**Hand-over after the visit: tepid water for emergency eyewashes**

The customer fits emergency eyewashes in workshops and laboratories. They need a thermostatic mixing valve with a shut-off on each supply and a dial thermometer on the outlet. They would take 4,000 a year.

**Fit.** Hot (left) and cold (right) rise in 1/2-14 NPT pipes 128 mm apart. The blend leaves upward, midway between them, into another 1/2-14 NPT pipe. The valve hangs on these pipes with no bracket. The cabinet allows 180 mm width, 240 mm height and 150 mm depth. Mass at most 2.5 kg.

**Supplies.** Cold from 4 °C, hot from 49 to 82 °C, up to 860 kPa, tested at twice that. The old pipework sheds grit.

**Duty.** It stands idle apart from a weekly flush, then must give 11.4 L/min for 15 minutes with 207 kPa at the inlets.

**Temperature**
- The installer sets it between 22 and 29 °C with hand tools while water runs. Passers-by must not be able to change it.
- It holds the setting within 4 K.
- No setting may deliver above the eyewash limit of 37.8 °C.
- The dial should be readable from 2 m.

**Failures**
- If cold fails, no hot water may reach the eyes.
- If hot fails, cold must still give 11.4 L/min.
- If the temperature control itself fails, the outlet must not scald.
- Hot and cold must never cross into each other's pipes.

**Service.** Each supply shuts off at the valve in no more than four turns. Nothing may come out under pressure if someone opens a shut-off too far.

**Cost.** Aim for $90 at the factory door, thermometer included.

**Our side.** We are a brass valve works. Our taper pipe tap needs 25 mm of depth from the face, and assembly is bench work by hand.

**Design reasoning**

**What the water may do**

The pressure case is 0.86 MPa in use and 1.72 MPa on test. The valve must also fail safely in three different ways, and I want those answers to come from springs and seats, with no action by the user.

I choose a bought wax element that moves 0.2 mm per kelvin. To hold within 4 K either way, the whole control movement may be 1.6 mm at most; I use 1.0 mm. One piston meters both streams: 0.4 mm from mid-stroke shuts hot, which is 2 K over the setting, and 0.6 mm shuts cold, which is 3 K under. The hot gap at mid-stroke is π × 21.3 × 0.4 = 27 mm². If all 11.4 L/min went through it, the speed would be 7 m/s and, at a discharge coefficient of 0.6, the loss about 70 kPa of the 207 available.

**Layout on the pipes**

One casting could reach both supplies, but it would be over 150 mm wide and awkward to swing on a lathe. I keep the body to 77 mm between its side ports and reach the 128 mm centres with bought street elbows. A bought nipple and tee carry the thermometer. These choices serve the cost aim.

Each supply needs a shut-off and protection against reverse flow. Separate check valves below the stops would add height: even 30 mm takes the assembly from 214 to 244 mm, over the limit. So one poppet does both jobs. Supply pressure lifts it 3 mm against a light spring, reverse flow shuts it, and a slotted stem can screw down on it.

**The cartridge**

A brass liner screws into the body. Two O-rings on it and one on the piston separate cold, hot and blend. The piston is 21.95 mm in a 22 mm bore. A plain sliding edge would not do for shutting off hot: the 0.025 mm radial clearance has an area of 1.7 mm², which at 860 kPa and the same coefficient could pass up to about 2.6 L/min. The piston's rear lip therefore lands on the liner's floor.

That lip must be narrow. Its land runs from 21.3 to 21.95 mm diameter, 22 mm², so hot pressure lifts it with at most 19 N. A 3 mm wide lip would see about 154 N. The closing force is the overtravel spring's 82 N less the return spring's 43 N, or 39 N.

The overtravel spring sits inside the piston, between it and the push rod. With cold gone, 82 °C water can drive the rod 4.8 mm beyond hot shut-off at the coolest setting. A rigid link would crush something. Here the spring gives way and reaches 82 + 4.8 × 9.9 = 129 N, nominally 21 N under the element's 150 N; the spring's load tolerance and the stack of lengths must fit in that. It is stressed to about 775 MPa there, so it must be preset after coiling.

If the element loses its wax, the return spring pushes the piston 4.5 mm forward. The overheat screw's head then closes a second seat in the blend's path with 23 N.

In that state, and when hot fails, the piston covers the cold ports. A separate way round is needed, so the body's bottom boss holds a spring-loaded poppet between the cold side and the blend chamber. Its spring gives 4.7 N over a 9 mm seat: 4.7 / 63.6 = 74 kPa. It needs no working element. It is the same poppet and disc as in the stops, and its plug uses their M20 × 1.5 thread and O-ring, which saves tools and stock.

**Setting it and leaving it set**

The element's tail slides in the cap against an M4 × 0.5 adjuster, so one turn is 0.5 mm or 2.5 K. Stops allow 2.2 mm toward cool and 0.7 mm toward warm from 29 °C: 18 to 32.5 °C. A hollow M6 lock screw jams on the adjuster, and the 2.5 mm key passes through it. Its pitch is 1 mm, so if it drags the adjuster round, the two wedge. A hexagon cover closes the nose.

**Materials and making**

The body and stop bodies are sand-cast silicon brass C87850 with cored passages, 1.5 mm of machining stock and, on the body, 1.2° of draft. From the body's side ports, 38.5 mm out, our tap would reach 13.5 mm from the centre and break into the 30 mm cold bore. The castings' female pipe threads are therefore single-point turned, 15.5 mm deep.

Liner, piston, upper seat, overheat screw, bonnets, stems, poppets and plug are turned from C69300 bar, also a silicon brass. Leaded brasses such as CC754S and C360 can dezincify in hot water, and their lead rules them out for drinking-water sites. The push rod and adjuster are 303 stainless. Springs are coiled in stainless, and the EPDM discs are die-cut.

The cap could be cast brass, but then its spigot, bores and screw holes would all need machining. I mould it in PPS-GF40 round a brass insert, which saves that work and serves the $90. Pressure on its 39 mm seal circle gives 1,195 × 1.72 = 2,055 N on test, shared by four 1/4-20 screws.

Element, O-rings, strainers, pipe fittings, cap screws, lock screw and the sealed 3 inch thermometer are bought. The 60 mesh strainers press into the stop inlets.

**Putting it together**

1. Load the piston with its O-ring, overtravel spring and push rod, and close it with the overheat screw and thread lock.
2. Drop return spring and piston into the liner, screw in the upper seat with thread lock, fit the O-rings and screw the liner into the body.
3. Add element, cap, four screws, adjuster and lock screw, then the bypass set.
4. Screw in elbows and stop bodies with sealant and press in the strainers. Screw each stem into its bonnet from inside, add spring and poppet, and fit the bonnets.
5. Fit nipple, tee and thermometer. Test, set, lock, and put on the nose cover.

**Check against the brief**

- **Connections:** met; 1/2-14 NPT, inlets at 128 mm, outlet upward and midway.
- **Room:** met as modelled, without the over-temperature shut-off; 159 wide, 214 high, 133 mm deep.
- **Mass:** met by estimate, about 2.2 kg, again without that shut-off.
- **Pressure:** to be tested. The body's thinnest ring is 2 mm round the 36 mm chamber: 1.72 × 18 / 2 = 15.5 MPa, low for brass, but core shift matters there. The plastic cap needs its test hot.
- **Grit:** strainers fitted, to be tested. Fines that pass the mesh can still reach the piston's clearance.
- **11.4 L/min:** to be tested in normal flow. With hot failed, the bypass is estimated to give 14 to 17 L/min, also to be tested; both tests need the eyewash's flow regulator fitted.
- **Setting 22 to 29 °C, running, by hand tools:** not shown for 29 °C with the coolest supplies; 18 to 32.5 °C nominal. The 2.8 K worst stack at the warm stop still leaves 29.7 °C at mid-stroke, and the cool stop has 4 K in hand. But 49 °C hot and 4 °C cold need 56% hot, and a piston 0.14 mm to the cool side uses up that 0.7 K. Its position there is to be worked out before release.
- **Tamper resistance:** met against bare hands, by cover and lock screw. A passer-by with a spanner and hexagon keys could still change it, so I must ask the buyer whether the cabinet locks.
- **Within 4 K:** +2/−3 K by the stroke, to be tested. It is missed on the cool side above about 17 L/min, or with cold more than 60 kPa above hot, because the bypass opens. The two effects add up, so a question for the buyer: can the customer hold the flow just above 11.4 L/min, with a flow regulator at the eyewash, and both supplies at the same pressure, with pressure regulators?
- **37.8 °C limit:** to be tested in steady flow. At the warm stop hot shuts by 34.5 °C, or 37.3 °C with 0.55 mm of tolerance against it. That leaves 0.5 K, and the wax's hysteresis isn't counted yet; if it takes more, the lengths need closer tolerances. Missed at start-up: after a cool idle spell the piston covers the cold ports until the wax warms, and hot water of up to 82 °C can pass unmixed.
- **Cold fails:** hot seat shuts; speed and tightness to be tested. Missed at first, as the hot water that warms the element flows on to the eyes; the over-temperature shut-off must catch this as well.
- **Control fails:** covered for lost wax, to be tested. Missed for an element that loses only part of its wax, and for an element or piston that seizes part way; only the weekly flush will find that. An independent over-temperature shut-off must throttle the hot supply, right down to closed, as the blend nears 37.8 °C, so that cold makes up the flow without bursts of hot, and be quick enough to catch the start-up too; its room, pressure loss and cost are to be worked out and its speed tested. The model that follows doesn't have it yet, and the valve can't be released without it.
- **No crossing:** a check in each supply, to be tested.
- **Stops:** four turns met; 3.4 mm at 1 mm pitch is 3.4 turns. An inner collar keeps the stem in, but a stem forced against it can unscrew the bonnet, which needs a lock that isn't in the model yet.
- **Dial from 2 m:** to be tested; 5 K is 15° of pointer.
- **$90:** not costed. The bought fittings, shared poppet and moulded cap serve it; the silicon brasses, which hold more copper than leaded ones, work against it.

design.py (build123d, millimetres) builds the pieces and their assembly, and ends with product, the parts list, where each made piece names the folder of its shop programs. Its other words: bodies: what moves as one, the first standing still; joins: how the copies of a body hold; joints: a tree, each at 0 in the pose drawn; stops: copies that meet at the end of a range; followers: pushed along until they touch; springs: their two ends; order: each copy with the way it comes from, and how far; show: about six seconds of the product at work; stands: false if it is held, hung or bolted down; mounted: what a wall, door or bench holds; yearly: how many are made in a year; spec: the ratings, loads, sizes and flows of such a product; tolerances: datums, sizes and fits that matter, by piece. Part 1 of 2:

FILE: design.py
"""Thermostatic mixing valve for an emergency eyewash, with two stop-and-check valves and a dial thermometer."""
from math import cos, radians, sin, tan

from build123d import *


# Pipe faces: 1/2-14 NPT (ASME B1.20.1), all cut on the 1:16 taper
NPT, NPT_PITCH, NPT_TAPER, NPT_LENGTH, NPT_DRILL = 21.3, 1.814, 16, 13.6, 18.25
NPT_MOUTH, NPT_TIP = 21.22, 20.72  # major diameters at a port's face and at a pipe's end
NPT_GRIP = 12.5  # wrenched 2.4 turns past hand-tight, with sealant
NPT_THREADED, NPT_DRILLED, NPT_SINK = 15.5, 18.3, 22
# Tapers are drawn and listed as cylinders: a casting's port, and the spigot in it, at the port's innermost major diameter, the rest at the pipe's
NPT_INNER = round(NPT_MOUTH - NPT_THREADED / NPT_TAPER, 2)
FITTING_D, BAND_D, BAND_H, FITTING_END, WATERWAY = 26.6, 29.5, 5.3, 25.5, 15.2  # class 125 fittings (ASME B16.15)
STOCK, DRAFT, BLEND = 1.5, 1.2, 3  # on castings
PLAY, GLAND, GLAND_W = 0.05, 1.6, 2.7  # sliding fits; groove for a 2 mm O-ring
SLOT_W, KEY_W, SLOT_DEEP = 1.5, 3, 2  # for screwdrivers

# Along the valve's axis, stations count forward from the plane of the four ports.
PORT, BOSS_D, BOSS_EDGE = 38.5, 31, 1.5
BARREL_D, BACK = 40, -37
FLANGE, FLANGE_R, FLANGE_T, FACE = 51, 6.5, 7, 19
SCREW_D, SCREW_PITCH, SCREW_L, SCREW_SQUARE, SCREW_HOLE = 6.35, 1.27, 14.3, 38, 6.8  # 1/4-20 UNC x 9/16
HEAD_D, HEAD_H, CROSS_D, CROSS_W = 12.5, 4.4, 7.4, 1.4
JACKET_X, JACKET_R, JACKET = -30.5, 11, (-30, 4)  # covers the hot waterway
GALLERY_X, GALLERY, GALLERY_H, THROAT, THROAT_H = (-24.8, -18.5), (-25, -1.5), 26, (-21, -13), 14  # hot waterway
WINDOW, WINDOW_W = [(13.8, 11.7), (13.8, 19.5), (8.5, 24.8), (0.7, 24.8)], 12
CHAMBER_D, CHAMBER_FLOOR, COLD_D, COLD_END, HOT_D, SHOULDER = 36, 9, 30, -5, 28, -22
FOOT_D, FOOT_END, FOOT_TAPPED, BORE_END = 18, -28, -29.5, -31.5  # M18 x 1
FEED_D, BYPASS_SEAT, OUTLET_DEEP, LEAD_INS = 9, 18, 19.5, (0.4, 0.6, 0.9)

# Centre section
LINER_FRONT, LINER_BORE, LAND_PLAY, WAIST_D, COLD_WAIST, HOT_WAIST = 25, 22, 0.15, 25, (COLD_END, 3.8), -12
LINER_AF, LINER_NECK_D, LINER_NECK = 27, 26.6, (9.3, 17.5)  # the hexagon stands out of the body's face
LINER_RINGS = ((COLD_D, 6.6), (HOT_D, -8.4))
GAP, FAIL_SAFE = 0.4, 4.5  # from mid-stroke, the piston meets the hot seat or the cold edge at GAP, and shuts the reverse seat at FAIL_SAFE
COLD_LEAD, COLD_LEAD_L = 0.1, 0.2  # leads the piston past the cold edge when it hangs askew in its play
PISTON_L, RECESS_D, RECESS_L, HOT_BEVEL = 18, 20.3, 2.5, 0.5
HOT_SEAT = -PISTON_L - GAP
PORT_GROOVE_D, PORT_GROOVE_W, BORE_MOUTH, RAMP = 23.4, 4.15, 5, 1.5  # ramps lead the piston's O-ring into the bore
PORT_GROOVES = (GAP - PORT_GROOVE_W, HOT_SEAT)  # cold and hot, at their rear edges
ROW_D, ROW_HOLES, ROW_START, ROWS = 3.8, 6, 30, [edge + PORT_GROOVE_W / 2 for edge in PORT_GROOVES]
PISTON_RING, PISTON_GLAND = -11.8, (19.45, 2)
FLOW_D, FLOW_R, FLOW_HOLES = 2.3, 7.75, 10
HUB_D, HUB_NECK, HUB_END, HUB_THREAD, HUB_FLOOR, HUB_TAPPED = 14, (13, 3), 26.5, 12, -9.5, 18.5  # M12 x 1
OVERHEAT_AF, OVERHEAT_HEAD, OVERHEAT_BORE, OVERTRAVEL = 15, 3, 5.2, 5
ROD_LEAD = 0.6  # leads the push rod back into the overheat screw after full overtravel
SEAT_THREAD, SEAT_TAPPED, SEAT_END, SEAT_FLANGE, SEAT_AF, SEAT_HEX = 24, 16.5, 19, 26, 22, (26.5, 31)  # M24 x 1
SLEEVE_D, SLEEVE_END, SEAT_BORE, REVERSE_D, REVERSE_T = 21.5, 49.5, 18.8, 13, 1.5
REVERSE_SEAT = HUB_END + OVERHEAT_HEAD + FAIL_SAFE
ROD_D, ROD, COLLAR_D, COLLAR, PIN_D, PIN, PIN_MOUTH = 5, (12, 26), 10.6, (19.5, 21), 3, (23, 45), 4.5
POCKET_D, POCKET = 11.5, (-26, -11)
FINE, RELIEF, RELIEF_W = 1, 1.5, 1.85  # pitch of the fine threads, and their relief
GUIDE, BULB_D, BULB, TAIL_D, TAIL_RING, TAIL_GLAND, TAIL_STEP, STUD_D, TAIL_END = 35, 12, (40.5, 57.3), 8, 63.3, 5.6, 65.3, 3.2, 70.7
WAX, WAX_LOST = (-2.8, 3), -7.5  # the pin's travel from 29 C: cold, at 82 C, and bottomed in an element that has lost its wax
# Springs: wire, outside, active coils, free length, fitted length
RETURN_SPRING = (1.3, 11, 7, 25.5, POCKET[1] - POCKET[0])  # 23 N at the reverse seat, 43 N at the hot seat
OVERTRAVEL_SPRING = (1.7, 10.6, 10.5, 37.3, COLLAR[0] - HUB_FLOOR)  # 82 N; preset after coiling

# Control cap
CAP_FACE, NOSE_END = 26.5, 92.5
CAP_WALL, CAP_RIB, SPIGOT_D, SPIGOT_END = 3.5, 2, CHAMBER_D - 0.2, 14.7
COOLER, WARMER = 2.2, 0.7  # the adjuster's travel from 29 C, to 18 and to 32.5 C, where hot water is shut by 34.5 C
CAP_OUT = [(17.5, CAP_FACE), (17.1, 53.3), (12.9, 55.8), (12.6, 74), (9.9, 74), (7.1, 76.5), (6.7, NOSE_END)]  # radius, station
CAP_BLENDS = (2.2, 1.5, 1.5, 2.2, 1, 2)
CAP_IN = [(15.8, SPIGOT_END), (15.6, 24), (14.3, 30), (13.9, 51.2), (9.8, 53.8), (9.5, 71), (6.6, 71), (6.4, BULB[1] + WARMER)]
# The lock's pitch is twice the adjuster's, so they wedge if it drags the adjuster; the adjuster's key passes through it.
ADJUSTER_D, ADJUSTER_PITCH, ADJUSTER_L, ADJUSTER_RELIEF, ADJUSTER_HEAD = 4, 0.5, 6.5, (3.3, 1.3), (4.8, 4)  # M4 x 0.5
SOCKET_AF, SOCKET_DEEP, PILOT_D, PILOT_DEEP = 2.5, 2.2, 2.55, 2.8
LOCK_D, LOCK_L, LOCK_AF, LOCK_DRILL, COVER_SHANK = 6, 4, 3, 5.1, 5.5  # M6
INSERT_D, INSERT_START, INSERT_TAPPED, INSERT_NECK, INSERT_GROOVES = 9.5, 67, 76.5, 8.3, (79, 87)
INSERT_STEP, ADJUSTER_TOP = TAIL_END + ADJUSTER_L - COOLER, TAIL_END + ADJUSTER_L + ADJUSTER_HEAD[1]
COVER_AF, COVER_H, DIMPLE_D, DIMPLE_DEEP = 11, 3.5, 3, 1.5

# Elbows and stops; along the leaning bonnet axis, stations count from the seat.
INLET_X, BEND_R, ELBOW_NECK = 64, 14, 23.5
ELBOW_BORE, STOP_BORE = 14, 13
ELBOW_TIP = INLET_X - PORT + NPT_GRIP
STOP_DROP, LEAN, STOP_BELLY, STOP_NECK = 47, 15, (15.3, -4), (11.4, 18)
STOP_AF, STOP_HEX = 27, (-29, -19.5)
STOP_TOP, INLET_FLOOR = STOP_DROP - FITTING_END + NPT_GRIP, STOP_HEX[0] + NPT_DRILLED
STRAINER_D, STRAINER_RIM, STRAINER_L, STRAINER_TIP, MESH_T = 18.33, 1, 12, 7, 0.3
ARROW = [(-0.9, -10), (0.9, -10), (0.9, -1), (2.4, -1), (0, 4), (-2.4, -1), (-0.9, -1)]
CHECK_SEAT, PARTITION, UNDER_SEAT, OUTLET_FLOOR = 9, 3.5, (10.5, 5.5), 13
LINK_D, LINK_L, LINK_FOOT, LINK_LEAN = 8, 14.5, (0, -6, 2), 22  # from the seat's chamber to the outlet
BONNET_D, BONNET_AF, BONNET_HEAD = 27.6, 25.4, (18, 25.7)
BONNET_THREAD, BONNET_PITCH, BONNET_START, BONNET_TAPPED = 20, 1.5, 8, 5.5  # M20 x 1.5
BONNET_NECK = 17.6  # carries the O-ring
STEM_D, STEM_END = 10, 36.5
STEM_RING, STEM_GLAND = 22.5, (12.4, 2)
STEM_THREAD, STEM_THREAD_END, STEM_TAPPED, STEM_COLLAR = 12, 16, 17.5, 15  # M12 x 1
DISC_D, DISC_HOLE, DISC_T, BUTTON_D, BUTTON_H = 13, 4, 2, 5.5, 1.2
POPPET_D, POPPET_BACK, SHANK_D, SHANK_END, SHANK_BORE, VENT_D, VENT = 16, 3.5, 7, 13.8, 5.2, 1.5, 5.3
SQUEEZE, LEDGE_D = 0.4, 14  # the poppet lands on a ledge when the disc is squeezed so far
LIFT, GUIDE_D, GUIDE_FLOOR, GUIDE_MOUTH = 3, 7.2, 17, 0.4
PLUG_D, PLUG_HEAD, PLUG_TAPPED = 24, (17, PORT - BYPASS_SEAT), 4.5  # from the bypass seat; thread and O-ring as on the bonnets
CHECK_SPRING = (0.4, 4.8, 10, 15.5, GUIDE_FLOOR - POPPET_BACK)  # opens at 8 kPa
BYPASS_SPRING = (0.6, 4.8, 11, 16.9, GUIDE_FLOOR - POPPET_BACK)  # opens at 74 kPa

# Outlet and thermometer; its stations count forward from the tee's centre.
TEE_Z, PIPE_BORE = 96, 15.8
NIPPLE_L = TEE_Z - FITTING_END - PORT + 2 * NPT_GRIP
WELL_D, WELL_TIP, WELL_AF, WELL_HEX = 6.35, -6, 22, (36, 46)
CASE_D, CASE_R, CASE_RIM, DIAL_T, DIAL_GAP, GLASS_T = 74, 3, 53.5, 0.8, 1.2, 1.5
BEZEL_D, BEZEL_OPEN, BEZEL_EDGE, BEZEL_T, DIAL_D = 83, 75, 0.6, 0.4, 81
TICKS, SWEEP, TICK_R, TICK_W, TICK_DEEP = 19, 270, (30.5, 35.5), 1.2, 0.4
POINTER_TIP, POINTER_TAIL, POINTER_W = 29.5, 17.5, 4.5
POINTER_T, POINTER_HUB = 0.4, 2.5
DIAL_FACE = CASE_RIM + 2 * BEZEL_T + DIAL_T
BEZEL_FRONT = DIAL_FACE + DIAL_GAP + GLASS_T + BEZEL_T
POINTER_BACK = DIAL_FACE + (DIAL_GAP - POINTER_T) / 2

FORWARD, RIGHT, LEFT, UP, DOWN = Rot(90, 0, 0), Rot(0, 90, 0), Rot(0, -90, 0), Rot(0, 0, 0), Rot(180, 0, 0)
LEANING = Rot(90 - LEAN, 0, 0)
SCREWS = [(x * SCREW_SQUARE / 2, y * SCREW_SQUARE / 2) for x in (-1, 1) for y in (-1, 1)]


def turned(points, rounds=()):
    """A solid of revolution about Z through (radius, height) points; rounds: (point, radius) of its blended corners."""
    with BuildPart() as solid:
        with BuildSketch(Plane.XZ) as section:
            Polygon(*dict.fromkeys(points), align=None)
            for point, radius in rounds:
                fillet(section.vertices().sort_by_distance(point)[0], radius)
        revolve(axis=Axis.Z)
    return solid.part


def rod(d, z0, z1, low=0, high=0, mode=Mode.ADD):
    """A round from z0 up to z1, its ends chamfered by low and high."""
    add(turned([(0, z0), (d / 2 - low, z0), (d / 2, z0 + abs(low)), (d / 2, z1 - abs(high)), (d / 2 - high, z1), (0, z1)]), mode=mode)


def bore(d, z0, z1, low=0, high=0):
    """A hole from z0 up to z1, its mouths countersunk by low and high."""
    rod(d, z0, z1, -low, -high, Mode.SUBTRACT)


def groove(root, z0, z1):
    add(turned([(root / 2, z0), (root, z0), (root, z1), (root / 2, z1)]), mode=Mode.SUBTRACT)


def slot(width, floor, way=1):
    """A slot along X across an end."""
    with Locations((0, 0, floor + way * 5)):
        Box(40, width, 10, mode=Mode.SUBTRACT)


def hexagon(flats, z0, z1, turn=0):
    with BuildPart() as prism:
        with BuildSketch(Plane.XY.offset(z0)):
            RegularPolygon(flats / 2, 6, major_radius=False, rotation=turn)
        extrude(amount=z1 - z0)
    return prism.part


def pipe_port(face, depth=NPT_DRILLED, threaded=NPT_THREADED, d=NPT_INNER):
    """A faced mouth with 1/2 NPT female thread."""
    bore(BOSS_D + 2, face, face + 2 * STOCK)
    bore(NPT_DRILL, face - depth, face)
    bore(d, face - threaded, face, high=(NPT_SINK - d) / 2)


def bonnet_port(face, tapped):
    """M20 x 1.5 female thread under a counterbore for the O-ring."""
    bore(BONNET_NECK + 2 * GLAND, face - GLAND_W, face, high=0.4)
    bore(BONNET_THREAD, tapped, face)


def stock_pad(d, face):
    """Machining stock on a mouth, coned for draft."""
    add(turned([(0, face), (d / 2, face), (d / 2 - 0.2, face + STOCK), (0, face + STOCK + 1.2)]))


def banded_end():
    """The band round the female end of an elbow or tee."""
    top = FITTING_END - BAND_H
    add(turned([(0, top - 0.5), (BAND_D / 2, top), (BAND_D / 2, FITTING_END), (0, FITTING_END)]))


def barrel_with_bosses(ways, taper):
    with BuildPart() as barrel:
        corner = (BARREL_D / 2, BACK + 1.6)
        add(FORWARD * turned([(0, BACK), corner, (BARREL_D / 2, FLANGE / 2), (0, FLANGE / 2)], [(corner, 3)]))
        with Locations(*ways):
            add(turned([(0, 0), (BOSS_D / 2 + taper, 0), (BOSS_D / 2, PORT - BOSS_EDGE), (BOSS_D / 2 - BOSS_EDGE, PORT), (0, PORT)]))
            stock_pad(BOSS_D - 2 * BOSS_EDGE, PORT)
        fillet(barrel.edges().filter_by(GeomType.BSPLINE), BLEND)
    return barrel.part


def body_outside():
    lean = tan(radians(DRAFT))
    with BuildPart() as jacket:
        with BuildSketch():
            with Locations((JACKET_X / 2, -sum(JACKET) / 2)):
                Rectangle(-JACKET_X, JACKET[1] - JACKET[0])
        extrude(amount=BARREL_D / 2 - 0.5, taper=DRAFT)
        fillet(jacket.edges().filter_by(Axis.Y).group_by(Axis.Z)[-1].sort_by(Axis.X)[0], JACKET_R)
        ends = jacket.faces().sort_by(Axis.Y)
        fillet([e for f in (ends[0], ends[-1]) for e in f.edges() if e.center().X < -1 and e.center().Z > 1], 3)
        mirror(about=Plane.XY)
    with BuildPart() as flange:
        with BuildSketch():
            with Locations((0, -(FACE + (STOCK - FLANGE_T) / 2))):
                Rectangle(FLANGE + lean * FLANGE / 2, FLANGE_T + STOCK + lean * FLANGE / 2)
        extrude(amount=FLANGE / 2, taper=DRAFT)
        fillet(flange.edges().filter_by(Axis.Y).group_by(Axis.Z)[-1], FLANGE_R)
        fillet([e for e in flange.faces().sort_by(Axis.Y)[-1].edges() if e.center().Z > 1], 2.5)
        mirror(about=Plane.XY)
    with BuildPart() as outside:
        add(barrel_with_bosses((RIGHT, LEFT), 0))
        add(barrel_with_bosses((UP, DOWN), lean * PORT))
        split(bisect_by=Plane.XZ.offset(FACE), keep=Keep.BOTTOM)
        add([jacket.part, flange.part])
    return outside.part


def body_waterways():
    """The cored passages: windows from the blend chamber to the top and bottom bosses, and the hot gallery."""
    with BuildPart() as ways:
        with BuildSketch(Plane.YZ) as window:
            Polygon(*[(-station, z) for station, z in WINDOW], align=None)
            fillet(window.vertices(), 2.1)
            mirror(about=Plane.XZ)
        extrude(amount=WINDOW_W / 2, both=True)
        fillet(ways.edges().filter_by(Plane.YZ), 2)
        with BuildSketch(Plane.YZ.offset(GALLERY_X[0])):
            with Locations((-sum(GALLERY) / 2, 0)):
                RectangleRounded(GALLERY[1] - GALLERY[0], GALLERY_H, 8)
        gallery = extrude(amount=GALLERY_X[1] - GALLERY_X[0], mode=Mode.PRIVATE)
        add(gallery.fillet(2, gallery.edges().filter_by(Plane.YZ)))
        with BuildSketch(Plane.YZ.offset(GALLERY_X[1])):
            with Locations((-sum(THROAT) / 2, 0)):
                RectangleRounded(THROAT[1] - THROAT[0], THROAT_H, 3)
        extrude(amount=10)
    return ways.part


def make_body():
    with BuildPart() as body:
        add(body_outside())
        add(body_waterways(), mode=Mode.SUBTRACT)
        with Locations(RIGHT, LEFT):
            pipe_port(PORT)
        pipe_port(PORT, OUTLET_DEEP)
        with Locations(DOWN * Pos(0, 0, BYPASS_SEAT)):
            bore(BOSS_D + 2, PLUG_HEAD[1], PLUG_HEAD[1] + 2 * STOCK)
            bore(PLUG_D + 0.5, *PLUG_HEAD)
            bonnet_port(PLUG_HEAD[0], PLUG_TAPPED)
            bore(BONNET_THREAD - BONNET_PITCH, 0, PLUG_HEAD[0])
        with Locations(RIGHT, DOWN):
            bore(FEED_D, 0, PORT)
        with Locations(FORWARD):
            bore(2 * FLANGE, FACE, FACE + 2 * STOCK)
            bore(SPIGOT_D + 2 * GLAND, FACE - GLAND_W, FACE, high=LEAD_INS[0])
            bore(CHAMBER_D, CHAMBER_FLOOR, FACE)
            bore(COLD_D, COLD_END, CHAMBER_FLOOR, high=LEAD_INS[1])
            bore(HOT_D, SHOULDER, COLD_END, high=LEAD_INS[2])
            bore(FOOT_D, FOOT_TAPPED, SHOULDER)
            bore(FOOT_D - FINE, BORE_END, SHOULDER)
            with Locations(*SCREWS):
                bore(SCREW_D, FACE - FLANGE_T - 1, FACE)
    return body.part


def make_liner():
    with BuildPart() as liner:
        add(hexagon(LINER_AF, LINER_NECK[1], LINER_FRONT))
        rod(COLD_D - LAND_PLAY, LINER_NECK[1], LINER_FRONT, high=0.5, mode=Mode.INTERSECT)
        rod(LINER_NECK_D, *LINER_NECK)
        rod(COLD_D - LAND_PLAY, COLD_WAIST[1], LINER_NECK[0], low=0.5)
        rod(HOT_D - LAND_PLAY, HOT_WAIST, COLD_WAIST[0], low=0.5)
        rod(WAIST_D, SHOULDER, COLD_WAIST[1], low=0.3)
        rod(FOOT_D, FOOT_END, SHOULDER, low=0.7)
        groove(FOOT_D - RELIEF, SHOULDER - RELIEF_W, SHOULDER)
        for d, station in LINER_RINGS:
            groove(d - 2 * GLAND, station - GLAND_W / 2, station + GLAND_W / 2)
        bore(SEAT_THREAD, SEAT_TAPPED, LINER_FRONT, high=0.2)
        bore(SEAT_THREAD - FINE, BORE_MOUTH + RAMP, LINER_FRONT)
        bore(LINER_BORE, HOT_SEAT, LINER_FRONT)
        for edge in PORT_GROOVES:  # the piston's front edge meters cold water in one, its lip hot water in the other
            bore(PORT_GROOVE_D, edge, edge + PORT_GROOVE_W)
        for d, top in ((SEAT_THREAD - FINE, BORE_MOUTH + RAMP), (PORT_GROOVE_D, PORT_GROOVES[0])):
            add(turned([(0, top - RAMP), (LINER_BORE / 2, top - RAMP), (d / 2, top), (0, top)]), mode=Mode.SUBTRACT)
        bore(POCKET_D, POCKET[0], 0)
        for station in ROWS:
            with Locations((0, 0, station)), PolarLocations(0, ROW_HOLES, ROW_START), Locations(RIGHT):
                bore(ROW_D, LINER_BORE / 2 - 1, COLD_D)
    return liner.part


def make_piston():
    with BuildPart() as piston:
        r = (LINER_BORE - PLAY) / 2  # the hot lip is a narrow land at full diameter, so that pressure barely lifts it
        add(turned([(0, -PISTON_L), (r, -PISTON_L), (r, -COLD_LEAD_L), (r - COLD_LEAD, 0), (0, 0)]))
        groove(PISTON_GLAND[0], PISTON_RING - PISTON_GLAND[1] / 2, PISTON_RING + PISTON_GLAND[1] / 2)
        rod(HUB_NECK[0], 0, HUB_NECK[1])
        rod(HUB_D, HUB_NECK[1], HUB_END, high=0.2)
        bore(RECESS_D, -PISTON_L, RECESS_L - PISTON_L, low=HOT_BEVEL)
        bore(POCKET_D, -PISTON_L, POCKET[1])
        bore(HUB_THREAD - FINE, HUB_FLOOR, HUB_END)
        bore(HUB_THREAD, HUB_TAPPED, HUB_END)
        with PolarLocations(FLOW_R, FLOW_HOLES):
            bore(FLOW_D, -PISTON_L, 0)
    return piston.part

def make_upper_seat():
    with BuildPart() as seat:
        rod(SEAT_THREAD, SEAT_END, LINER_FRONT, low=0.7)
        groove(SEAT_THREAD - RELIEF, LINER_FRONT - RELIEF_W, LINER_FRONT)
        rod(SEAT_FLANGE, LINER_FRONT, SEAT_HEX[0])
        add(hexagon(SEAT_AF, *SEAT_HEX))
        rod(SLEEVE_D, LINER_FRONT, SLEEVE_END, high=0.3)  # leads the blend along the thermostat
        bore(SEAT_BORE, SEAT_END, REVERSE_SEAT)
        bore(REVERSE_D, SEAT_END, SLEEVE_END)  # if the wax is lost, the overheat screw shuts this seat and only the cold bypass flows
        bore(SEAT_BORE, REVERSE_SEAT + REVERSE_T, SLEEVE_END)
    return seat.part


def make_overheat_screw():
    with BuildPart() as screw:
        add(hexagon(OVERHEAT_AF, HUB_END, HUB_END + OVERHEAT_HEAD))
        rod(HUB_THREAD, COLLAR[1], HUB_END, low=0.7)
        groove(HUB_THREAD - RELIEF, HUB_END - RELIEF_W, HUB_END)
        bore(OVERHEAT_BORE, COLLAR[1], HUB_END + OVERHEAT_HEAD, low=ROD_LEAD, high=OVERHEAT_HEAD)  # a funnel for the thermostat's pin
    return screw.part

def make_push_rod():
    with BuildPart() as push_rod:
        rod(ROD_D, *ROD, low=0.5)
        rod(COLLAR_D, *COLLAR)
        bore(PIN_D + 0.1, PIN[0], ROD[1], high=(PIN_MOUTH - PIN_D - 0.1) / 2)
    return push_rod.part


def make_thermostat():
    with BuildPart() as element:
        rod(TAIL_D, GUIDE, BULB[0], low=0.5)
        rod(BULB_D + 2, BULB[0], BULB[0] + 4, 1, 1)
        rod(BULB_D, *BULB, high=1)
        rod(TAIL_D - 0.2, BULB[1], TAIL_STEP, high=0.4)
        rod(STUD_D, TAIL_STEP, TAIL_END, high=0.3)
        groove(TAIL_GLAND, TAIL_RING - 1, TAIL_RING + 1)
        bore(PIN_D + PLAY, GUIDE, PIN[1] - WAX_LOST)
    return element.part


def make_thermostat_pin():
    with BuildPart() as pin:
        rod(PIN_D, *PIN, low=0.5)
    return pin.part


def make_insert():
    with BuildPart() as insert:
        rod(INSERT_D, INSERT_START, NOSE_END)
        for station in INSERT_GROOVES:
            groove(INSERT_NECK, station - 1, station + 1)
        bore(LOCK_D, INSERT_TAPPED, NOSE_END)
        bore(LOCK_DRILL, INSERT_STEP, NOSE_END)
        bore(ADJUSTER_D, INSERT_START, NOSE_END)
    return insert.part


def make_control_cap():
    with BuildPart() as cap:
        with BuildSketch(Plane.XY.offset(FACE)):
            RectangleRounded(FLANGE, FLANGE, FLANGE_R)
        extrude(amount=CAP_FACE - FACE, taper=1)
        fillet(cap.edges().group_by(Axis.Z)[-1], 0.8)
        root = (CAP_OUT[0][0] + 3, CAP_FACE)
        outline = [(0, FACE), (root[0], FACE), root, *CAP_OUT, (0, NOSE_END)]
        add(turned(outline, zip(CAP_OUT, CAP_BLENDS)))
        rod(SPIGOT_D, SPIGOT_END, FACE, low=0.4)
        with BuildSketch(Plane.XY.offset(FACE)) as pockets:  # the flange is cored from behind
            RectangleRounded(FLANGE - 2 * CAP_RIB, FLANGE - 2 * CAP_RIB, FLANGE_R - CAP_RIB)
            Circle(CHAMBER_D / 2 + CAP_RIB, mode=Mode.SUBTRACT)
            with Locations(*SCREWS):
                Circle(SCREW_HOLE / 2 + CAP_RIB, mode=Mode.SUBTRACT)
            with PolarLocations(0, 2, 45, 180):
                Rectangle(1.5 * FLANGE, CAP_RIB, mode=Mode.SUBTRACT)
            fillet(pockets.vertices(), 0.5)
        extrude(amount=CAP_FACE - FACE - CAP_WALL, taper=1, mode=Mode.SUBTRACT)
        mouth = [(TAIL_D / 2 + 0.5, CAP_IN[-1][1]), (TAIL_D / 2, CAP_IN[-1][1] + 1), (TAIL_D / 2, INSERT_START), (0, INSERT_START)]
        add(turned([(0, SPIGOT_END), *CAP_IN, *mouth], zip(CAP_IN[3:7], (2, 3, 1, 1))), mode=Mode.SUBTRACT)
        add(make_insert(), mode=Mode.SUBTRACT)
        bore(LOCK_D, INSERT_START, NOSE_END)
        with Locations(*SCREWS):
            add(turned([(0, FACE), (SCREW_HOLE / 2 + 0.1, FACE), (SCREW_HOLE / 2, CAP_FACE), (0, CAP_FACE)]), mode=Mode.SUBTRACT)
    return cap.part


def make_nose_cover():
    with BuildPart() as cover:
        add(hexagon(COVER_AF, 0, COVER_H))
        rod(COVER_AF + 2, 0, COVER_H, 1, 1, Mode.INTERSECT)
        rod(LOCK_D, -COVER_SHANK, 0, low=0.7)
        groove(LOCK_D - RELIEF, -RELIEF_W, 0)
        rod(DIMPLE_D, COVER_H - DIMPLE_DEEP, COVER_H, low=0.9, mode=Mode.SUBTRACT)
    return cover.part


def make_cap_screw():
    with BuildPart() as screw:
        crown = (HEAD_D / 2, HEAD_H - 0.8)
        add(turned([(0, 0), (HEAD_D / 2, 0), crown, (CROSS_D / 2 + 0.1, HEAD_H), (0, HEAD_H)], [(crown, 2)]))
        rod(SCREW_D, -SCREW_L, 0, low=0.7)
        for plane in (Plane.XZ, Plane.YZ):
            with BuildSketch(plane):
                Polygon((-1, 1), (1, 1), (CROSS_D / 2, HEAD_H), (-CROSS_D / 2, HEAD_H), align=None)
            extrude(amount=CROSS_W / 2, both=True, mode=Mode.SUBTRACT)
    return screw.part


def make_adjusting_screw():
    with BuildPart() as screw:
        top = ADJUSTER_HEAD[1]
        rod(ADJUSTER_D, -ADJUSTER_L, 0, low=0.4)
        groove(ADJUSTER_RELIEF[0], -ADJUSTER_RELIEF[1], 0)
        rod(ADJUSTER_HEAD[0], 0, top)
        bore(PILOT_D, top - PILOT_DEEP, top)
        add(hexagon(SOCKET_AF, top - SOCKET_DEEP, top), mode=Mode.SUBTRACT)
    return screw.part


def make_lock_screw():
    with BuildPart() as screw:
        rod(LOCK_D, 0, LOCK_L, 0.6, 0.6)
        add(hexagon(LOCK_AF, 0, LOCK_L), mode=Mode.SUBTRACT)
    return screw.part


def elbow_bend(d_male, d_female):
    """The quarter turn, which widens toward the female end."""
    with BuildPart() as bend:
        for k in range(7):
            a = radians(15 * k)
            with BuildSketch(Plane((BEND_R * (sin(a) - 1), 0, BEND_R * (cos(a) - 1)), (0, 1, 0), (cos(a), 0, -sin(a)))):
                Circle((d_male + (d_female - d_male) * (1 - cos(2 * a)) / 2) / 2)
        loft()
    return bend.part


def make_elbow():
    with BuildPart() as elbow:
        add(elbow_bend(ELBOW_NECK, FITTING_D))
        with Locations(LEFT):
            face = ELBOW_TIP - NPT_GRIP
            add(turned([(0, BEND_R), (ELBOW_NECK / 2, BEND_R), (NPT / 2, face), (0, face)]))
            rod(NPT_INNER, face, ELBOW_TIP, high=0.7)
            bore(ELBOW_BORE, BEND_R, ELBOW_TIP)
        with Locations(DOWN):
            rod(FITTING_D, BEND_R, FITTING_END)
            banded_end()
            pipe_port(FITTING_END, NPT_LENGTH + 1, NPT_LENGTH, NPT)
        add(elbow_bend(ELBOW_BORE, WATERWAY), mode=Mode.SUBTRACT)
    return elbow.part


def stop_outside():
    with BuildPart() as outside:
        with BuildSketch(Plane.YZ):
            with BuildLine():
                belly = ThreePointArc(STOP_NECK, STOP_BELLY, (STOP_AF / 2 - 0.3, STOP_HEX[1]))
                Polyline(belly @ 1, (0, STOP_HEX[1]), (0, STOP_NECK[1]), belly @ 0)
            make_face()
        revolve(axis=Axis.Z)
        with Locations(LEANING):
            rod(BONNET_D - 1, 0, BONNET_HEAD[0])
            stock_pad(BONNET_D - 1, BONNET_HEAD[0])
        fillet(outside.edges().filter_by(GeomType.BSPLINE), BLEND)
        rod(NPT + 2 * STOCK, STOP_NECK[1], STOP_TOP, low=0.4)
        add(hexagon(STOP_AF, *STOP_HEX, 30))
        with BuildSketch(Plane.YZ.offset(STOP_BELLY[0] - 2)):  # flow arrow
            Polygon(*ARROW, align=None)
        extrude(amount=2.5, taper=3)
    return outside.part


def stop_waterways():
    """Cored: the inlet rises behind the seat, the outlet leaves in front of it"""
    with BuildPart() as ways:
        r, top = WATERWAY / 2, UNDER_SEAT
        add(turned([(0, INLET_FLOOR - 3), (r, INLET_FLOOR - 3), (r, INLET_FLOOR + 1), (top[0], INLET_FLOOR + 4), top, (0, top[1])], [(top, 3)]))
        split(bisect_by=Plane(LEANING).offset(-PARTITION), keep=Keep.BOTTOM)
        rod(WATERWAY, STOP_HEX[0], INLET_FLOOR - STOCK, high=1)
        rod(STOP_BORE, OUTLET_FLOOR, STOP_TOP, low=2)
        with Locations(Pos(LINK_FOOT) * Rot(-LINK_LEAN, 0, 0)):
            rod(LINK_D, 0, LINK_L)
    return ways.part


def make_stop_body():
    with BuildPart() as stop:
        add(stop_outside())
        add(stop_waterways(), mode=Mode.SUBTRACT)
        add(turned([(NPT / 2 - 1.2, STOP_TOP), (NPT / 2, STOP_TOP - 1.2), (NPT / 2, STOP_NECK[1]), (13, STOP_NECK[1]), (13, STOP_TOP)]), mode=Mode.SUBTRACT)
        with Locations(DOWN):
            pipe_port(-STOP_HEX[0])
        with Locations(LEANING):
            bore(BONNET_D, BONNET_HEAD[0], BONNET_HEAD[1])
            bonnet_port(BONNET_HEAD[0], BONNET_TAPPED)
            bore(BONNET_THREAD - BONNET_PITCH, DISC_T - SQUEEZE, BONNET_HEAD[0])
            bore(LEDGE_D, 0, DISC_T)
            bore(CHECK_SEAT, -PARTITION - 1, 0)
    return stop.part


def make_strainer():
    with BuildPart() as strainer:
        base, tip, t = WATERWAY / 2, STRAINER_TIP / 2, MESH_T
        add(turned([(base, -STRAINER_RIM), (base + t, -STRAINER_RIM), (tip, -STRAINER_L), (0, -STRAINER_L), (0, t - STRAINER_L), (tip - t, t - STRAINER_L)]))
        with Locations((0, 0, -(STRAINER_L + STRAINER_RIM) / 2)), PolarLocations(0, 3, 0, 180):
            Box(STRAINER_D, 2.8, STRAINER_L - STRAINER_RIM - 1, mode=Mode.SUBTRACT)
        rod(STRAINER_D, -STRAINER_RIM, 0, high=0.3)
        bore(WATERWAY, -STRAINER_RIM, 0)
    return strainer.part


def make_bonnet():
    with BuildPart() as bonnet:
        add(hexagon(BONNET_AF, *BONNET_HEAD))
        rod(BONNET_D, *BONNET_HEAD, mode=Mode.INTERSECT)
        rod(BONNET_THREAD, BONNET_START, BONNET_HEAD[0], low=1)
        groove(BONNET_NECK, BONNET_HEAD[0] - GLAND_W, BONNET_HEAD[0])
        bore(STEM_THREAD, BONNET_START, STEM_TAPPED)
        bore(STEM_THREAD - FINE, BONNET_START, STEM_TAPPED + 2)
        bore(STEM_D + 0.1, BONNET_START, BONNET_HEAD[1])
        bore(STEM_GLAND[0], STEM_RING - STEM_GLAND[1] / 2, STEM_RING + STEM_GLAND[1] / 2)
    return bonnet.part


def make_stem():
    with BuildPart() as stem:
        rod(STEM_COLLAR, POPPET_BACK + LIFT, BONNET_START)
        rod(STEM_THREAD, BONNET_START, STEM_THREAD_END, high=0.7)
        groove(STEM_THREAD - RELIEF, BONNET_START, BONNET_START + RELIEF_W)
        rod(STEM_D, STEM_THREAD_END, STEM_END, high=0.4)
        bore(GUIDE_D, POPPET_BACK + LIFT, GUIDE_FLOOR, low=GUIDE_MOUTH)
        slot(SLOT_W, STEM_END - SLOT_DEEP)
    return stem.part


def make_poppet():
    with BuildPart() as poppet:
        rod(BUTTON_D, -BUTTON_H, 0, low=0.6)
        rod(DISC_HOLE, 0, DISC_T)
        rod(POPPET_D, DISC_T, POPPET_BACK)
        rod(SHANK_D, POPPET_BACK, SHANK_END, high=0.3)
        bore(SHANK_BORE, POPPET_BACK, SHANK_END)
        with Locations(Pos(0, 0, VENT) * RIGHT):
            bore(VENT_D, 0, SHANK_D)
    return poppet.part


def make_ring(outside, inside, height):
    with BuildPart() as ring:
        Cylinder(outside / 2, height, align=(Align.CENTER, Align.CENTER, Align.MIN))
        Hole(inside / 2)
    return ring.part


def make_disc():
    return make_ring(DISC_D, DISC_HOLE, DISC_T)


def make_spring(wire, outside, coils, free, fitted):
    return make_ring(outside, outside - 2 * wire, fitted)


def make_o_ring(inside, cord):
    with BuildPart() as ring:
        Torus((inside + cord) / 2, cord / 2)
    return ring.part


def make_bypass_plug():
    with BuildPart() as plug:
        rod(PLUG_D, *PLUG_HEAD, high=0.4)
        rod(BONNET_THREAD, POPPET_BACK + LIFT, PLUG_HEAD[0], low=1)
        groove(BONNET_NECK, PLUG_HEAD[0] - GLAND_W, PLUG_HEAD[0])
        bore(GUIDE_D, POPPET_BACK + LIFT, GUIDE_FLOOR, low=GUIDE_MOUTH)
        slot(KEY_W, PLUG_HEAD[1] - SLOT_DEEP)
    return plug.part


def make_nipple():
    with BuildPart() as nipple:
        rod(NPT_INNER, 0, NPT_GRIP, low=0.7)
        rod(NPT, NPT_GRIP, NIPPLE_L, high=1.2)
        bore(PIPE_BORE, 0, NIPPLE_L)
    return nipple.part


def make_tee():
    with BuildPart() as tee:
        Cylinder(FITTING_D / 2, 2 * FITTING_END)
        with Locations(FORWARD):
            rod(FITTING_D - 1, 0, FITTING_END)
        fillet(tee.edges().filter_by(GeomType.BSPLINE), BLEND)
        with Locations(UP, DOWN, FORWARD):
            banded_end()
            pipe_port(FITTING_END, FITTING_END, NPT_LENGTH, NPT)
    return tee.part


def make_thermometer_stem():
    with BuildPart() as stem:
        add(hexagon(WELL_AF, *WELL_HEX))
        rod(NPT, FITTING_END - NPT_GRIP, WELL_HEX[0], low=1.2)
        rod(WELL_D, WELL_TIP, WELL_HEX[0], low=0.6)
    return stem.part


def make_case():
    with BuildPart() as case:
        back, rim = (CASE_D / 2, WELL_HEX[1]), CASE_RIM + BEZEL_T
        add(turned([(0, WELL_HEX[1]), back, (CASE_D / 2, rim), (0, rim)], [(back, CASE_R)]))
        rod(DIAL_D, rim, DIAL_FACE - DIAL_T)
    return case.part


def make_bezel():
    with BuildPart() as bezel:
        rod(BEZEL_D, CASE_RIM, BEZEL_FRONT, BEZEL_EDGE, BEZEL_EDGE)
        bore(DIAL_D, CASE_RIM + BEZEL_T, BEZEL_FRONT - BEZEL_T)
        bore(BEZEL_OPEN, CASE_RIM, BEZEL_FRONT)
    return bezel.part


def make_dial():
    with BuildPart() as dial:
        rod(DIAL_D, -DIAL_T, 0)
        with BuildSketch():
            with PolarLocations(sum(TICK_R) / 2, TICKS, 90 - SWEEP / 2, SWEEP, endpoint=True):
                Rectangle(TICK_R[1] - TICK_R[0], TICK_W)
        extrude(amount=-TICK_DEEP, mode=Mode.SUBTRACT)
    return dial.part


def make_window():
    with BuildPart() as window:
        rod(DIAL_D, 0, GLASS_T, 0.3, 0.3)
    return window.part


def make_pointer():
    with BuildPart() as pointer:
        with BuildSketch():
            Polygon((-POINTER_W / 2, -POINTER_TAIL), (POINTER_W / 2, -POINTER_TAIL), (0.3, POINTER_TIP), (-0.3, POINTER_TIP), align=None)
        extrude(amount=POINTER_T)
        rod(POINTER_HUB, DIAL_FACE - POINTER_BACK, 0)
    return pointer.part


# Places in the product
HEIGHT = STOP_DROP - STOP_HEX[0]
CENTRE = Pos(0, 0, HEIGHT)
VALVE = CENTRE * FORWARD
BYPASS = CENTRE * DOWN * Pos(0, 0, BYPASS_SEAT)
STOPS = [CENTRE * Pos(side * INLET_X, 0, -STOP_DROP) for side in (-1, 1)]  # hot, cold
CHECKS = [place * LEANING for place in STOPS]
TEE = CENTRE * Pos(0, 0, TEE_Z)
GAUGE = TEE * FORWARD


def at(place, station):
    return place * Pos(0, 0, station)


if __name__ == "__main__":
    elbow, stop_body, bonnet, stem, poppet, disc, cap_screw = make_elbow(), make_stop_body(), make_bonnet(), make_stem(), make_poppet(), make_disc(), make_cap_screw()
    strainer, check_spring, bonnet_ring, stem_ring = make_strainer(), make_spring(*CHECK_SPRING), make_o_ring(17.5, 2), make_o_ring(10, 1.5)

    assembly = Compound(children=[
        CENTRE * make_body(),  # Body-1
        VALVE * make_liner(),  # Liner-1
        at(VALVE, LINER_RINGS[0][1]) * make_o_ring(26, 2),  # Front liner O-ring-1
        at(VALVE, LINER_RINGS[1][1]) * make_o_ring(24, 2),  # Rear liner O-ring-1
        at(VALVE, POCKET[0]) * make_spring(*RETURN_SPRING),  # Return spring-1
        VALVE * make_piston(),  # Piston-1
        at(VALVE, PISTON_RING) * make_o_ring(19, 1.5),  # Piston O-ring-1
        at(VALVE, HUB_FLOOR) * make_spring(*OVERTRAVEL_SPRING),  # Overtravel spring-1
        VALVE * make_push_rod(),  # Push rod-1
        VALVE * make_overheat_screw(),  # Overheat screw-1
        VALVE * make_upper_seat(),  # Upper seat-1
        VALVE * make_thermostat(),  # Thermostat-1
        VALVE * make_thermostat_pin(),  # Thermostat pin-1
        at(VALVE, TAIL_RING) * make_o_ring(5.5, 1.5),  # Thermostat O-ring-1
        at(VALVE, FACE - GLAND_W / 2) * make_o_ring(35.5, 2),  # Cap O-ring-1
        VALVE * make_control_cap(),  # Control cap-1
        VALVE * make_insert(),  # Insert-1
        *[VALVE * Pos(x, y, CAP_FACE) * cap_screw for x, y in SCREWS],  # Cap screw
        at(VALVE, TAIL_END + ADJUSTER_L) * make_adjusting_screw(),  # Adjusting screw-1
        at(VALVE, ADJUSTER_TOP) * make_lock_screw(),  # Lock screw-1
        at(VALVE, NOSE_END) * Rot(0, 0, 30) * make_nose_cover(),  # Nose cover-1
        *[CENTRE * Rot(0, 0, turn) * Pos(INLET_X, 0, 0) * elbow for turn in (180, 0)],  # Elbow
        *[place * stop_body for place in STOPS],  # Stop body
        *[at(place, INLET_FLOOR) * strainer for place in STOPS],  # Strainer
        *[place * bonnet for place in CHECKS],  # Bonnet
        *[at(place, BONNET_HEAD[0] - GLAND_W / 2) * bonnet_ring for place in CHECKS],  # Bonnet O-ring
        *[place * stem for place in CHECKS],  # Stem
        *[at(place, STEM_RING) * stem_ring for place in CHECKS],  # Stem O-ring
        *[at(place, POPPET_BACK) * check_spring for place in CHECKS],  # Check spring
        *[place * poppet for place in (*CHECKS, BYPASS)],  # Poppet
        *[place * disc for place in (*CHECKS, BYPASS)],  # Disc
        at(BYPASS, POPPET_BACK) * make_spring(*BYPASS_SPRING),  # Bypass spring-1
        BYPASS * make_bypass_plug(),  # Bypass plug-1
        at(BYPASS, PLUG_HEAD[0] - GLAND_W / 2) * bonnet_ring,  # Bypass O-ring-1
        at(CENTRE, PORT - NPT_GRIP) * make_nipple(),  # Nipple-1
        TEE * make_tee(),  # Tee-1
        GAUGE * make_thermometer_stem(),  # Thermometer stem-1
        GAUGE * make_case(),  # Case-1
        at(GAUGE, DIAL_FACE) * make_dial(),  # Dial-1
        at(GAUGE, POINTER_BACK) * make_pointer(),  # Pointer-1
        at(GAUGE, DIAL_FACE + DIAL_GAP) * make_window(),  # Window-1
        GAUGE * make_bezel(),  # Bezel-1
    ])


def point(place, station, x=0, y=0):
    return [round(v, 3) for v in (place * Pos(x, y, station)).position]


def thread(male, d, pitch, start, end, place=UP):
    return {"male": male, "d": d, "pitch": pitch, "from": point(place, start), "to": point(place, end)}


def pipe_thread(male, d, start, end, place):
    return {**thread(male, d, NPT_PITCH, start, end, place), "standard": "1/2-14 NPT", "taper": f"1:{NPT_TAPER}"}


def female(face, *places, length=NPT_THREADED, d=NPT_INNER):
    return [pipe_thread(False, d, face, face - length, place) for place in places]


def male(tip, way=-1, place=UP, d=NPT):
    return [pipe_thread(True, d, tip, tip + way * NPT_LENGTH, place)]


def made(name, material, finish, threads=(), **more):
    return {name: {"folder": name.lower().replace(" ", "_"), "material": material, "finish": finish, **({"threads": list(threads)} if threads else {}), **more}}


def fitting(name, grams, threads):
    return {"bought": f"{name}, lead-free brass", "material": "brass", "finish": "brass", "grams": grams, "threads": threads}


def o_ring(size):
    return {"bought": f"ORING {size}", "material": "rubber EPDM", "finish": "black rubber"}


def joint(name, kind, place, axis, travel, on="frame", **more):
    return {"name": name, "type": kind, "on": on, "moves": name, "at": point(place, 0), "axis": axis, "range": travel, **more}


def flow(stop, opened, shut):
    return {"of": "water", "bar": PRESSURE, "in": point(STOPS[stop - 1], STOP_HEX[0] + 2), "out": point(TEE, FITTING_END - 2), "open": opened, "shut": shut}


def closed(side):
    return {f"{side} stop": SHUT, f"{side} check": -SQUEEZE}


def level(station, d, place=UP, within=0.05):
    return {"at": point(place, station, d / 2), "place": within}


def put(way, travel, *copies):
    return {"put": list(copies), "from": way, "travel": travel}


def first(*copies):
    return {"put": list(copies)}


CAST, BAR, STEEL = "brass C87850", "brass C69300", "stainless steel 304"
FRONT, REAR, ABOVE, BELOW = [0, -1, 0], [0, 1, 0], [0, 0, 1], [0, 0, -1]
OUT, IN = point(LEANING, 1), point(LEANING, -1)
PRESSURE = 8.6
SIDES = ((1, "hot"), (2, "cold"))
ELEMENT = {"bought": "wax thermostat element 15 to 40 C, 0.2 mm/K, 150 N, length at 29 C within 0.15", "material": "copper", "finish": "copper"}
THERMOMETER = {"bought": "bimetal dial thermometer, 3 inch, -15 to 75 C, sealed case, back connection 1/2 NPT", "material": STEEL, "finish": "stainless steel"}
SHUT, COOLEST = 360 * (LIFT + SQUEEZE) / FINE, 360 * COOLER / ADJUSTER_PITCH
UNSCREWED = 360 * (INSERT_STEP - TAIL_END + 1) / ADJUSTER_PITCH
OPENED = {"cover": 7200, "lock": 5400}

product = {
    "name": "Thermostatic mixing valve with thermometer and supply stops",
    "yearly": 4000,
    "pieces": {
        **made("Body", CAST, "brass", [*female(PORT, RIGHT, LEFT, UP), thread(False, FOOT_D, FINE, SHOULDER, FOOT_TAPPED, FORWARD),
                                       thread(False, BONNET_THREAD, BONNET_PITCH, PLUG_HEAD[0] - GLAND_W, PLUG_TAPPED, DOWN * Pos(0, 0, BYPASS_SEAT)),
                                       *[thread(False, SCREW_D, SCREW_PITCH, FACE, FACE - FLANGE_T, FORWARD * Pos(x, y)) for x, y in SCREWS]]),
        **made("Liner", BAR, "brass", [thread(True, FOOT_D, FINE, FOOT_END, SHOULDER - RELIEF_W), thread(False, SEAT_THREAD, FINE, LINER_FRONT, SEAT_TAPPED)]),
        **made("Piston", BAR, "brass", [thread(False, HUB_THREAD, FINE, HUB_END, HUB_TAPPED)]),
        **made("Upper seat", BAR, "brass", [thread(True, SEAT_THREAD, FINE, SEAT_END, LINER_FRONT - RELIEF_W)]),
        **made("Overheat screw", BAR, "brass", [thread(True, HUB_THREAD, FINE, COLLAR[1], HUB_END - RELIEF_W)]),
        **made("Push rod", "stainless steel 303", "stainless steel"),
        **made("Return spring", STEEL, "stainless steel"),
        **made("Overtravel spring", STEEL, "stainless steel"),
        **made("Control cap", "PPS-GF40", "dark grey plastic"),
        **made("Insert", BAR, "brass", [thread(False, LOCK_D, FINE, NOSE_END, INSERT_TAPPED), thread(False, ADJUSTER_D, ADJUSTER_PITCH, INSERT_STEP, INSERT_START)]),
        **made("Adjusting screw", "stainless steel 303", "stainless steel", [thread(True, ADJUSTER_D, ADJUSTER_PITCH, -ADJUSTER_L, -ADJUSTER_RELIEF[1])]),
        **made("Nose cover", BAR, "brass", [thread(True, LOCK_D, FINE, -COVER_SHANK, -RELIEF_W)]),
        **made("Stop body", CAST, "brass", [*male(STOP_TOP), *female(-STOP_HEX[0], DOWN), thread(False, BONNET_THREAD, BONNET_PITCH, BONNET_HEAD[0] - GLAND_W, BONNET_TAPPED, LEANING)]),
        **made("Bonnet", BAR, "brass", [thread(True, BONNET_THREAD, BONNET_PITCH, BONNET_START, BONNET_HEAD[0] - GLAND_W), thread(False, STEM_THREAD, FINE, BONNET_START, STEM_TAPPED)]),
        **made("Stem", BAR, "brass", [thread(True, STEM_THREAD, FINE, STEM_THREAD_END, BONNET_START + RELIEF_W)]),
        **made("Poppet", BAR, "brass"),
        **made("Disc", "rubber EPDM", "black rubber"),
        **made("Check spring", STEEL, "stainless steel"),
        **made("Bypass spring", STEEL, "stainless steel"),
        **made("Bypass plug", BAR, "brass", [thread(True, BONNET_THREAD, BONNET_PITCH, POPPET_BACK + LIFT, PLUG_HEAD[0] - GLAND_W)]),
        "Elbow": fitting("street elbow 1/2 NPT, class 125, ASME B16.15", 130, male(ELBOW_TIP, -1, LEFT, NPT_INNER) + female(FITTING_END, DOWN, length=NPT_LENGTH, d=NPT)),
        "Nipple": fitting("pipe nipple 1/2 NPT x 2-1/4 inch, schedule 40", 70, male(0, 1, UP, NPT_INNER) + male(NIPPLE_L)),
        "Tee": fitting("pipe tee 1/2 NPT, class 125, ASME B16.15", 150, female(FITTING_END, UP, DOWN, FORWARD, length=NPT_LENGTH, d=NPT)),
        "Strainer": {"bought": "cone strainer 18.3 x 12, 60 mesh, with press-in rim", "material": STEEL, "finish": "stainless steel", "grams": 1},
        "Thermostat": {**ELEMENT, "grams": 25},
        "Thermostat pin": {**ELEMENT, "material": STEEL, "finish": "stainless steel", "grams": 1},
        "Thermometer stem": {**THERMOMETER, "grams": 70, "threads": male(FITTING_END - NPT_GRIP, 1)},
        "Case": {**THERMOMETER, "grams": 30},
        "Bezel": {**THERMOMETER, "grams": 9},
        "Dial": {**THERMOMETER, "material": "aluminium", "finish": "anodised aluminium", "grams": 11},
        "Pointer": {**THERMOMETER, "material": "aluminium", "finish": "black paint", "grams": 0.2},
        "Window": {**THERMOMETER, "material": "glass", "finish": "clear", "grams": 19},
        "Cap screw": {"bought": "pan head screw 1/4-20 x 9/16, cross recess, ASME B18.6.3", "material": STEEL, "finish": "stainless steel", "grams": 7,
                      "threads": [thread(True, SCREW_D, SCREW_PITCH, 0, -SCREW_L)]},
        "Lock screw": {"bought": "hollow lock screw M6 x 4, through hexagon 3", "material": STEEL, "finish": "stainless steel", "grams": 0.5,
                       "threads": [thread(True, LOCK_D, FINE, 0, LOCK_L)]},
        "Front liner O-ring": o_ring("26x2"), "Rear liner O-ring": o_ring("24x2"), "Cap O-ring": o_ring("35.5x2"), "Piston O-ring": o_ring("19x1.5"),
        "Thermostat O-ring": o_ring("5.5x1.5"), "Bonnet O-ring": o_ring("17.5x2"), "Bypass O-ring": o_ring("17.5x2"), "Stem O-ring": o_ring("10x1.5"),
    },
    "bodies": {
        "frame": ["Body-1"], "cover": ["Nose cover-1"], "lock": ["Lock screw-1"], "adjuster": ["Adjusting screw-1"],
        "element": ["Thermostat-1", "Thermostat O-ring-1"], "wax": ["Thermostat pin-1"], "rod": ["Push rod-1"],
        "piston": ["Piston-1", "Piston O-ring-1", "Overheat screw-1"], "bypass": ["Poppet-3", "Disc-3"], "pointer": ["Pointer-1"],
        **{f"{side} stop": [f"Stem-{n}"] for n, side in SIDES},
        **{f"{side} check": [f"Poppet-{n}", f"Disc-{n}"] for n, side in SIDES},
    },
    "joins": [
        ["Control cap-1", "Insert-1", "overmould"],
        ["Overheat screw-1", "Piston-1", "glue"],
        ["Upper seat-1", "Liner-1", "glue"],
        *[[f"Strainer-{n}", f"Stop body-{n}", "press"] for n, side in SIDES],  # the flow holds it on its ledge
    ],
    "joints": [
        joint("cover", "screw", VALVE, FRONT, [0, OPENED["cover"]], pitch=FINE, comes_out=True),
        joint("lock", "screw", VALVE, FRONT, [-360 * COOLER / FINE, OPENED["lock"]], pitch=FINE, comes_out=True, after={"cover": OPENED["cover"], "adjuster": COOLEST}),
        joint("adjuster", "screw", VALVE, REAR, [-UNSCREWED, COOLEST], pitch=ADJUSTER_PITCH, comes_out=True, after=OPENED, holds_by=["Lock screw-1", "Adjusting screw-1"]),
        joint("element", "slide", VALVE, REAR, [-WARMER, COOLER]),
        joint("wax", "slide", VALVE, REAR, [WAX_LOST, WAX[1]], on="element", holds_by="load"),
        joint("rod", "slide", VALVE, REAR, [-FAIL_SAFE, GAP + OVERTRAVEL]),
        joint("piston", "slide", VALVE, REAR, [-FAIL_SAFE, GAP]),
        joint("bypass", "slide", BYPASS, BELOW, [0, LIFT]),
        joint("pointer", "hinge", GAUGE, REAR, [-SWEEP / 2, SWEEP / 2], holds_by="load"),
        *[joint(f"{side} stop", "screw", CHECKS[n - 1], IN, [0, SHUT], pitch=FINE, after={f"{side} check": -SQUEEZE}, holds_by=[f"Stem O-ring-{n}", f"Stem-{n}"]) for n, side in SIDES],
        *[joint(f"{side} check", "slide", CHECKS[n - 1], OUT, [-SQUEEZE, LIFT]) for n, side in SIDES],
    ],
    "followers": [
        {"joint": "element", "between": ["Thermostat-1", "Adjusting screw-1"], "toward": -1},
        {"joint": "rod", "between": ["Push rod-1", "Thermostat pin-1"], "toward": -1},
        {"joint": "piston", "between": ["Overheat screw-1", "Push rod-1"], "toward": 1},
    ],
    "stops": [
        {"joint": "element", "at": -WARMER, "between": ["Thermostat-1", "Control cap-1"]},  # the warmest setting
        {"joint": "adjuster", "at": COOLEST, "between": ["Adjusting screw-1", "Insert-1"]},  # the coolest, with its head on the step
        {"joint": "piston", "at": GAP, "between": ["Piston-1", "Liner-1"]},
        {"joint": "piston", "at": -FAIL_SAFE, "between": ["Overheat screw-1", "Upper seat-1"]},
        {"joint": "bypass", "at": 0, "between": ["Disc-3", "Body-1"]},
        {"joint": "bypass", "at": LIFT, "between": ["Poppet-3", "Bypass plug-1"]},
        *[stop for n, side in SIDES for stop in (
            {"joint": f"{side} stop", "at": 0, "between": [f"Stem-{n}", f"Bonnet-{n}"]},
            {"joint": f"{side} stop", "at": SHUT, "between": [f"Stem-{n}", f"Poppet-{n}"]},
            {"joint": f"{side} check", "at": -SQUEEZE, "between": [f"Poppet-{n}", f"Stop body-{n}"]},
            {"joint": f"{side} check", "at": LIFT, "between": [f"Poppet-{n}", f"Stem-{n}"]})],
    ],
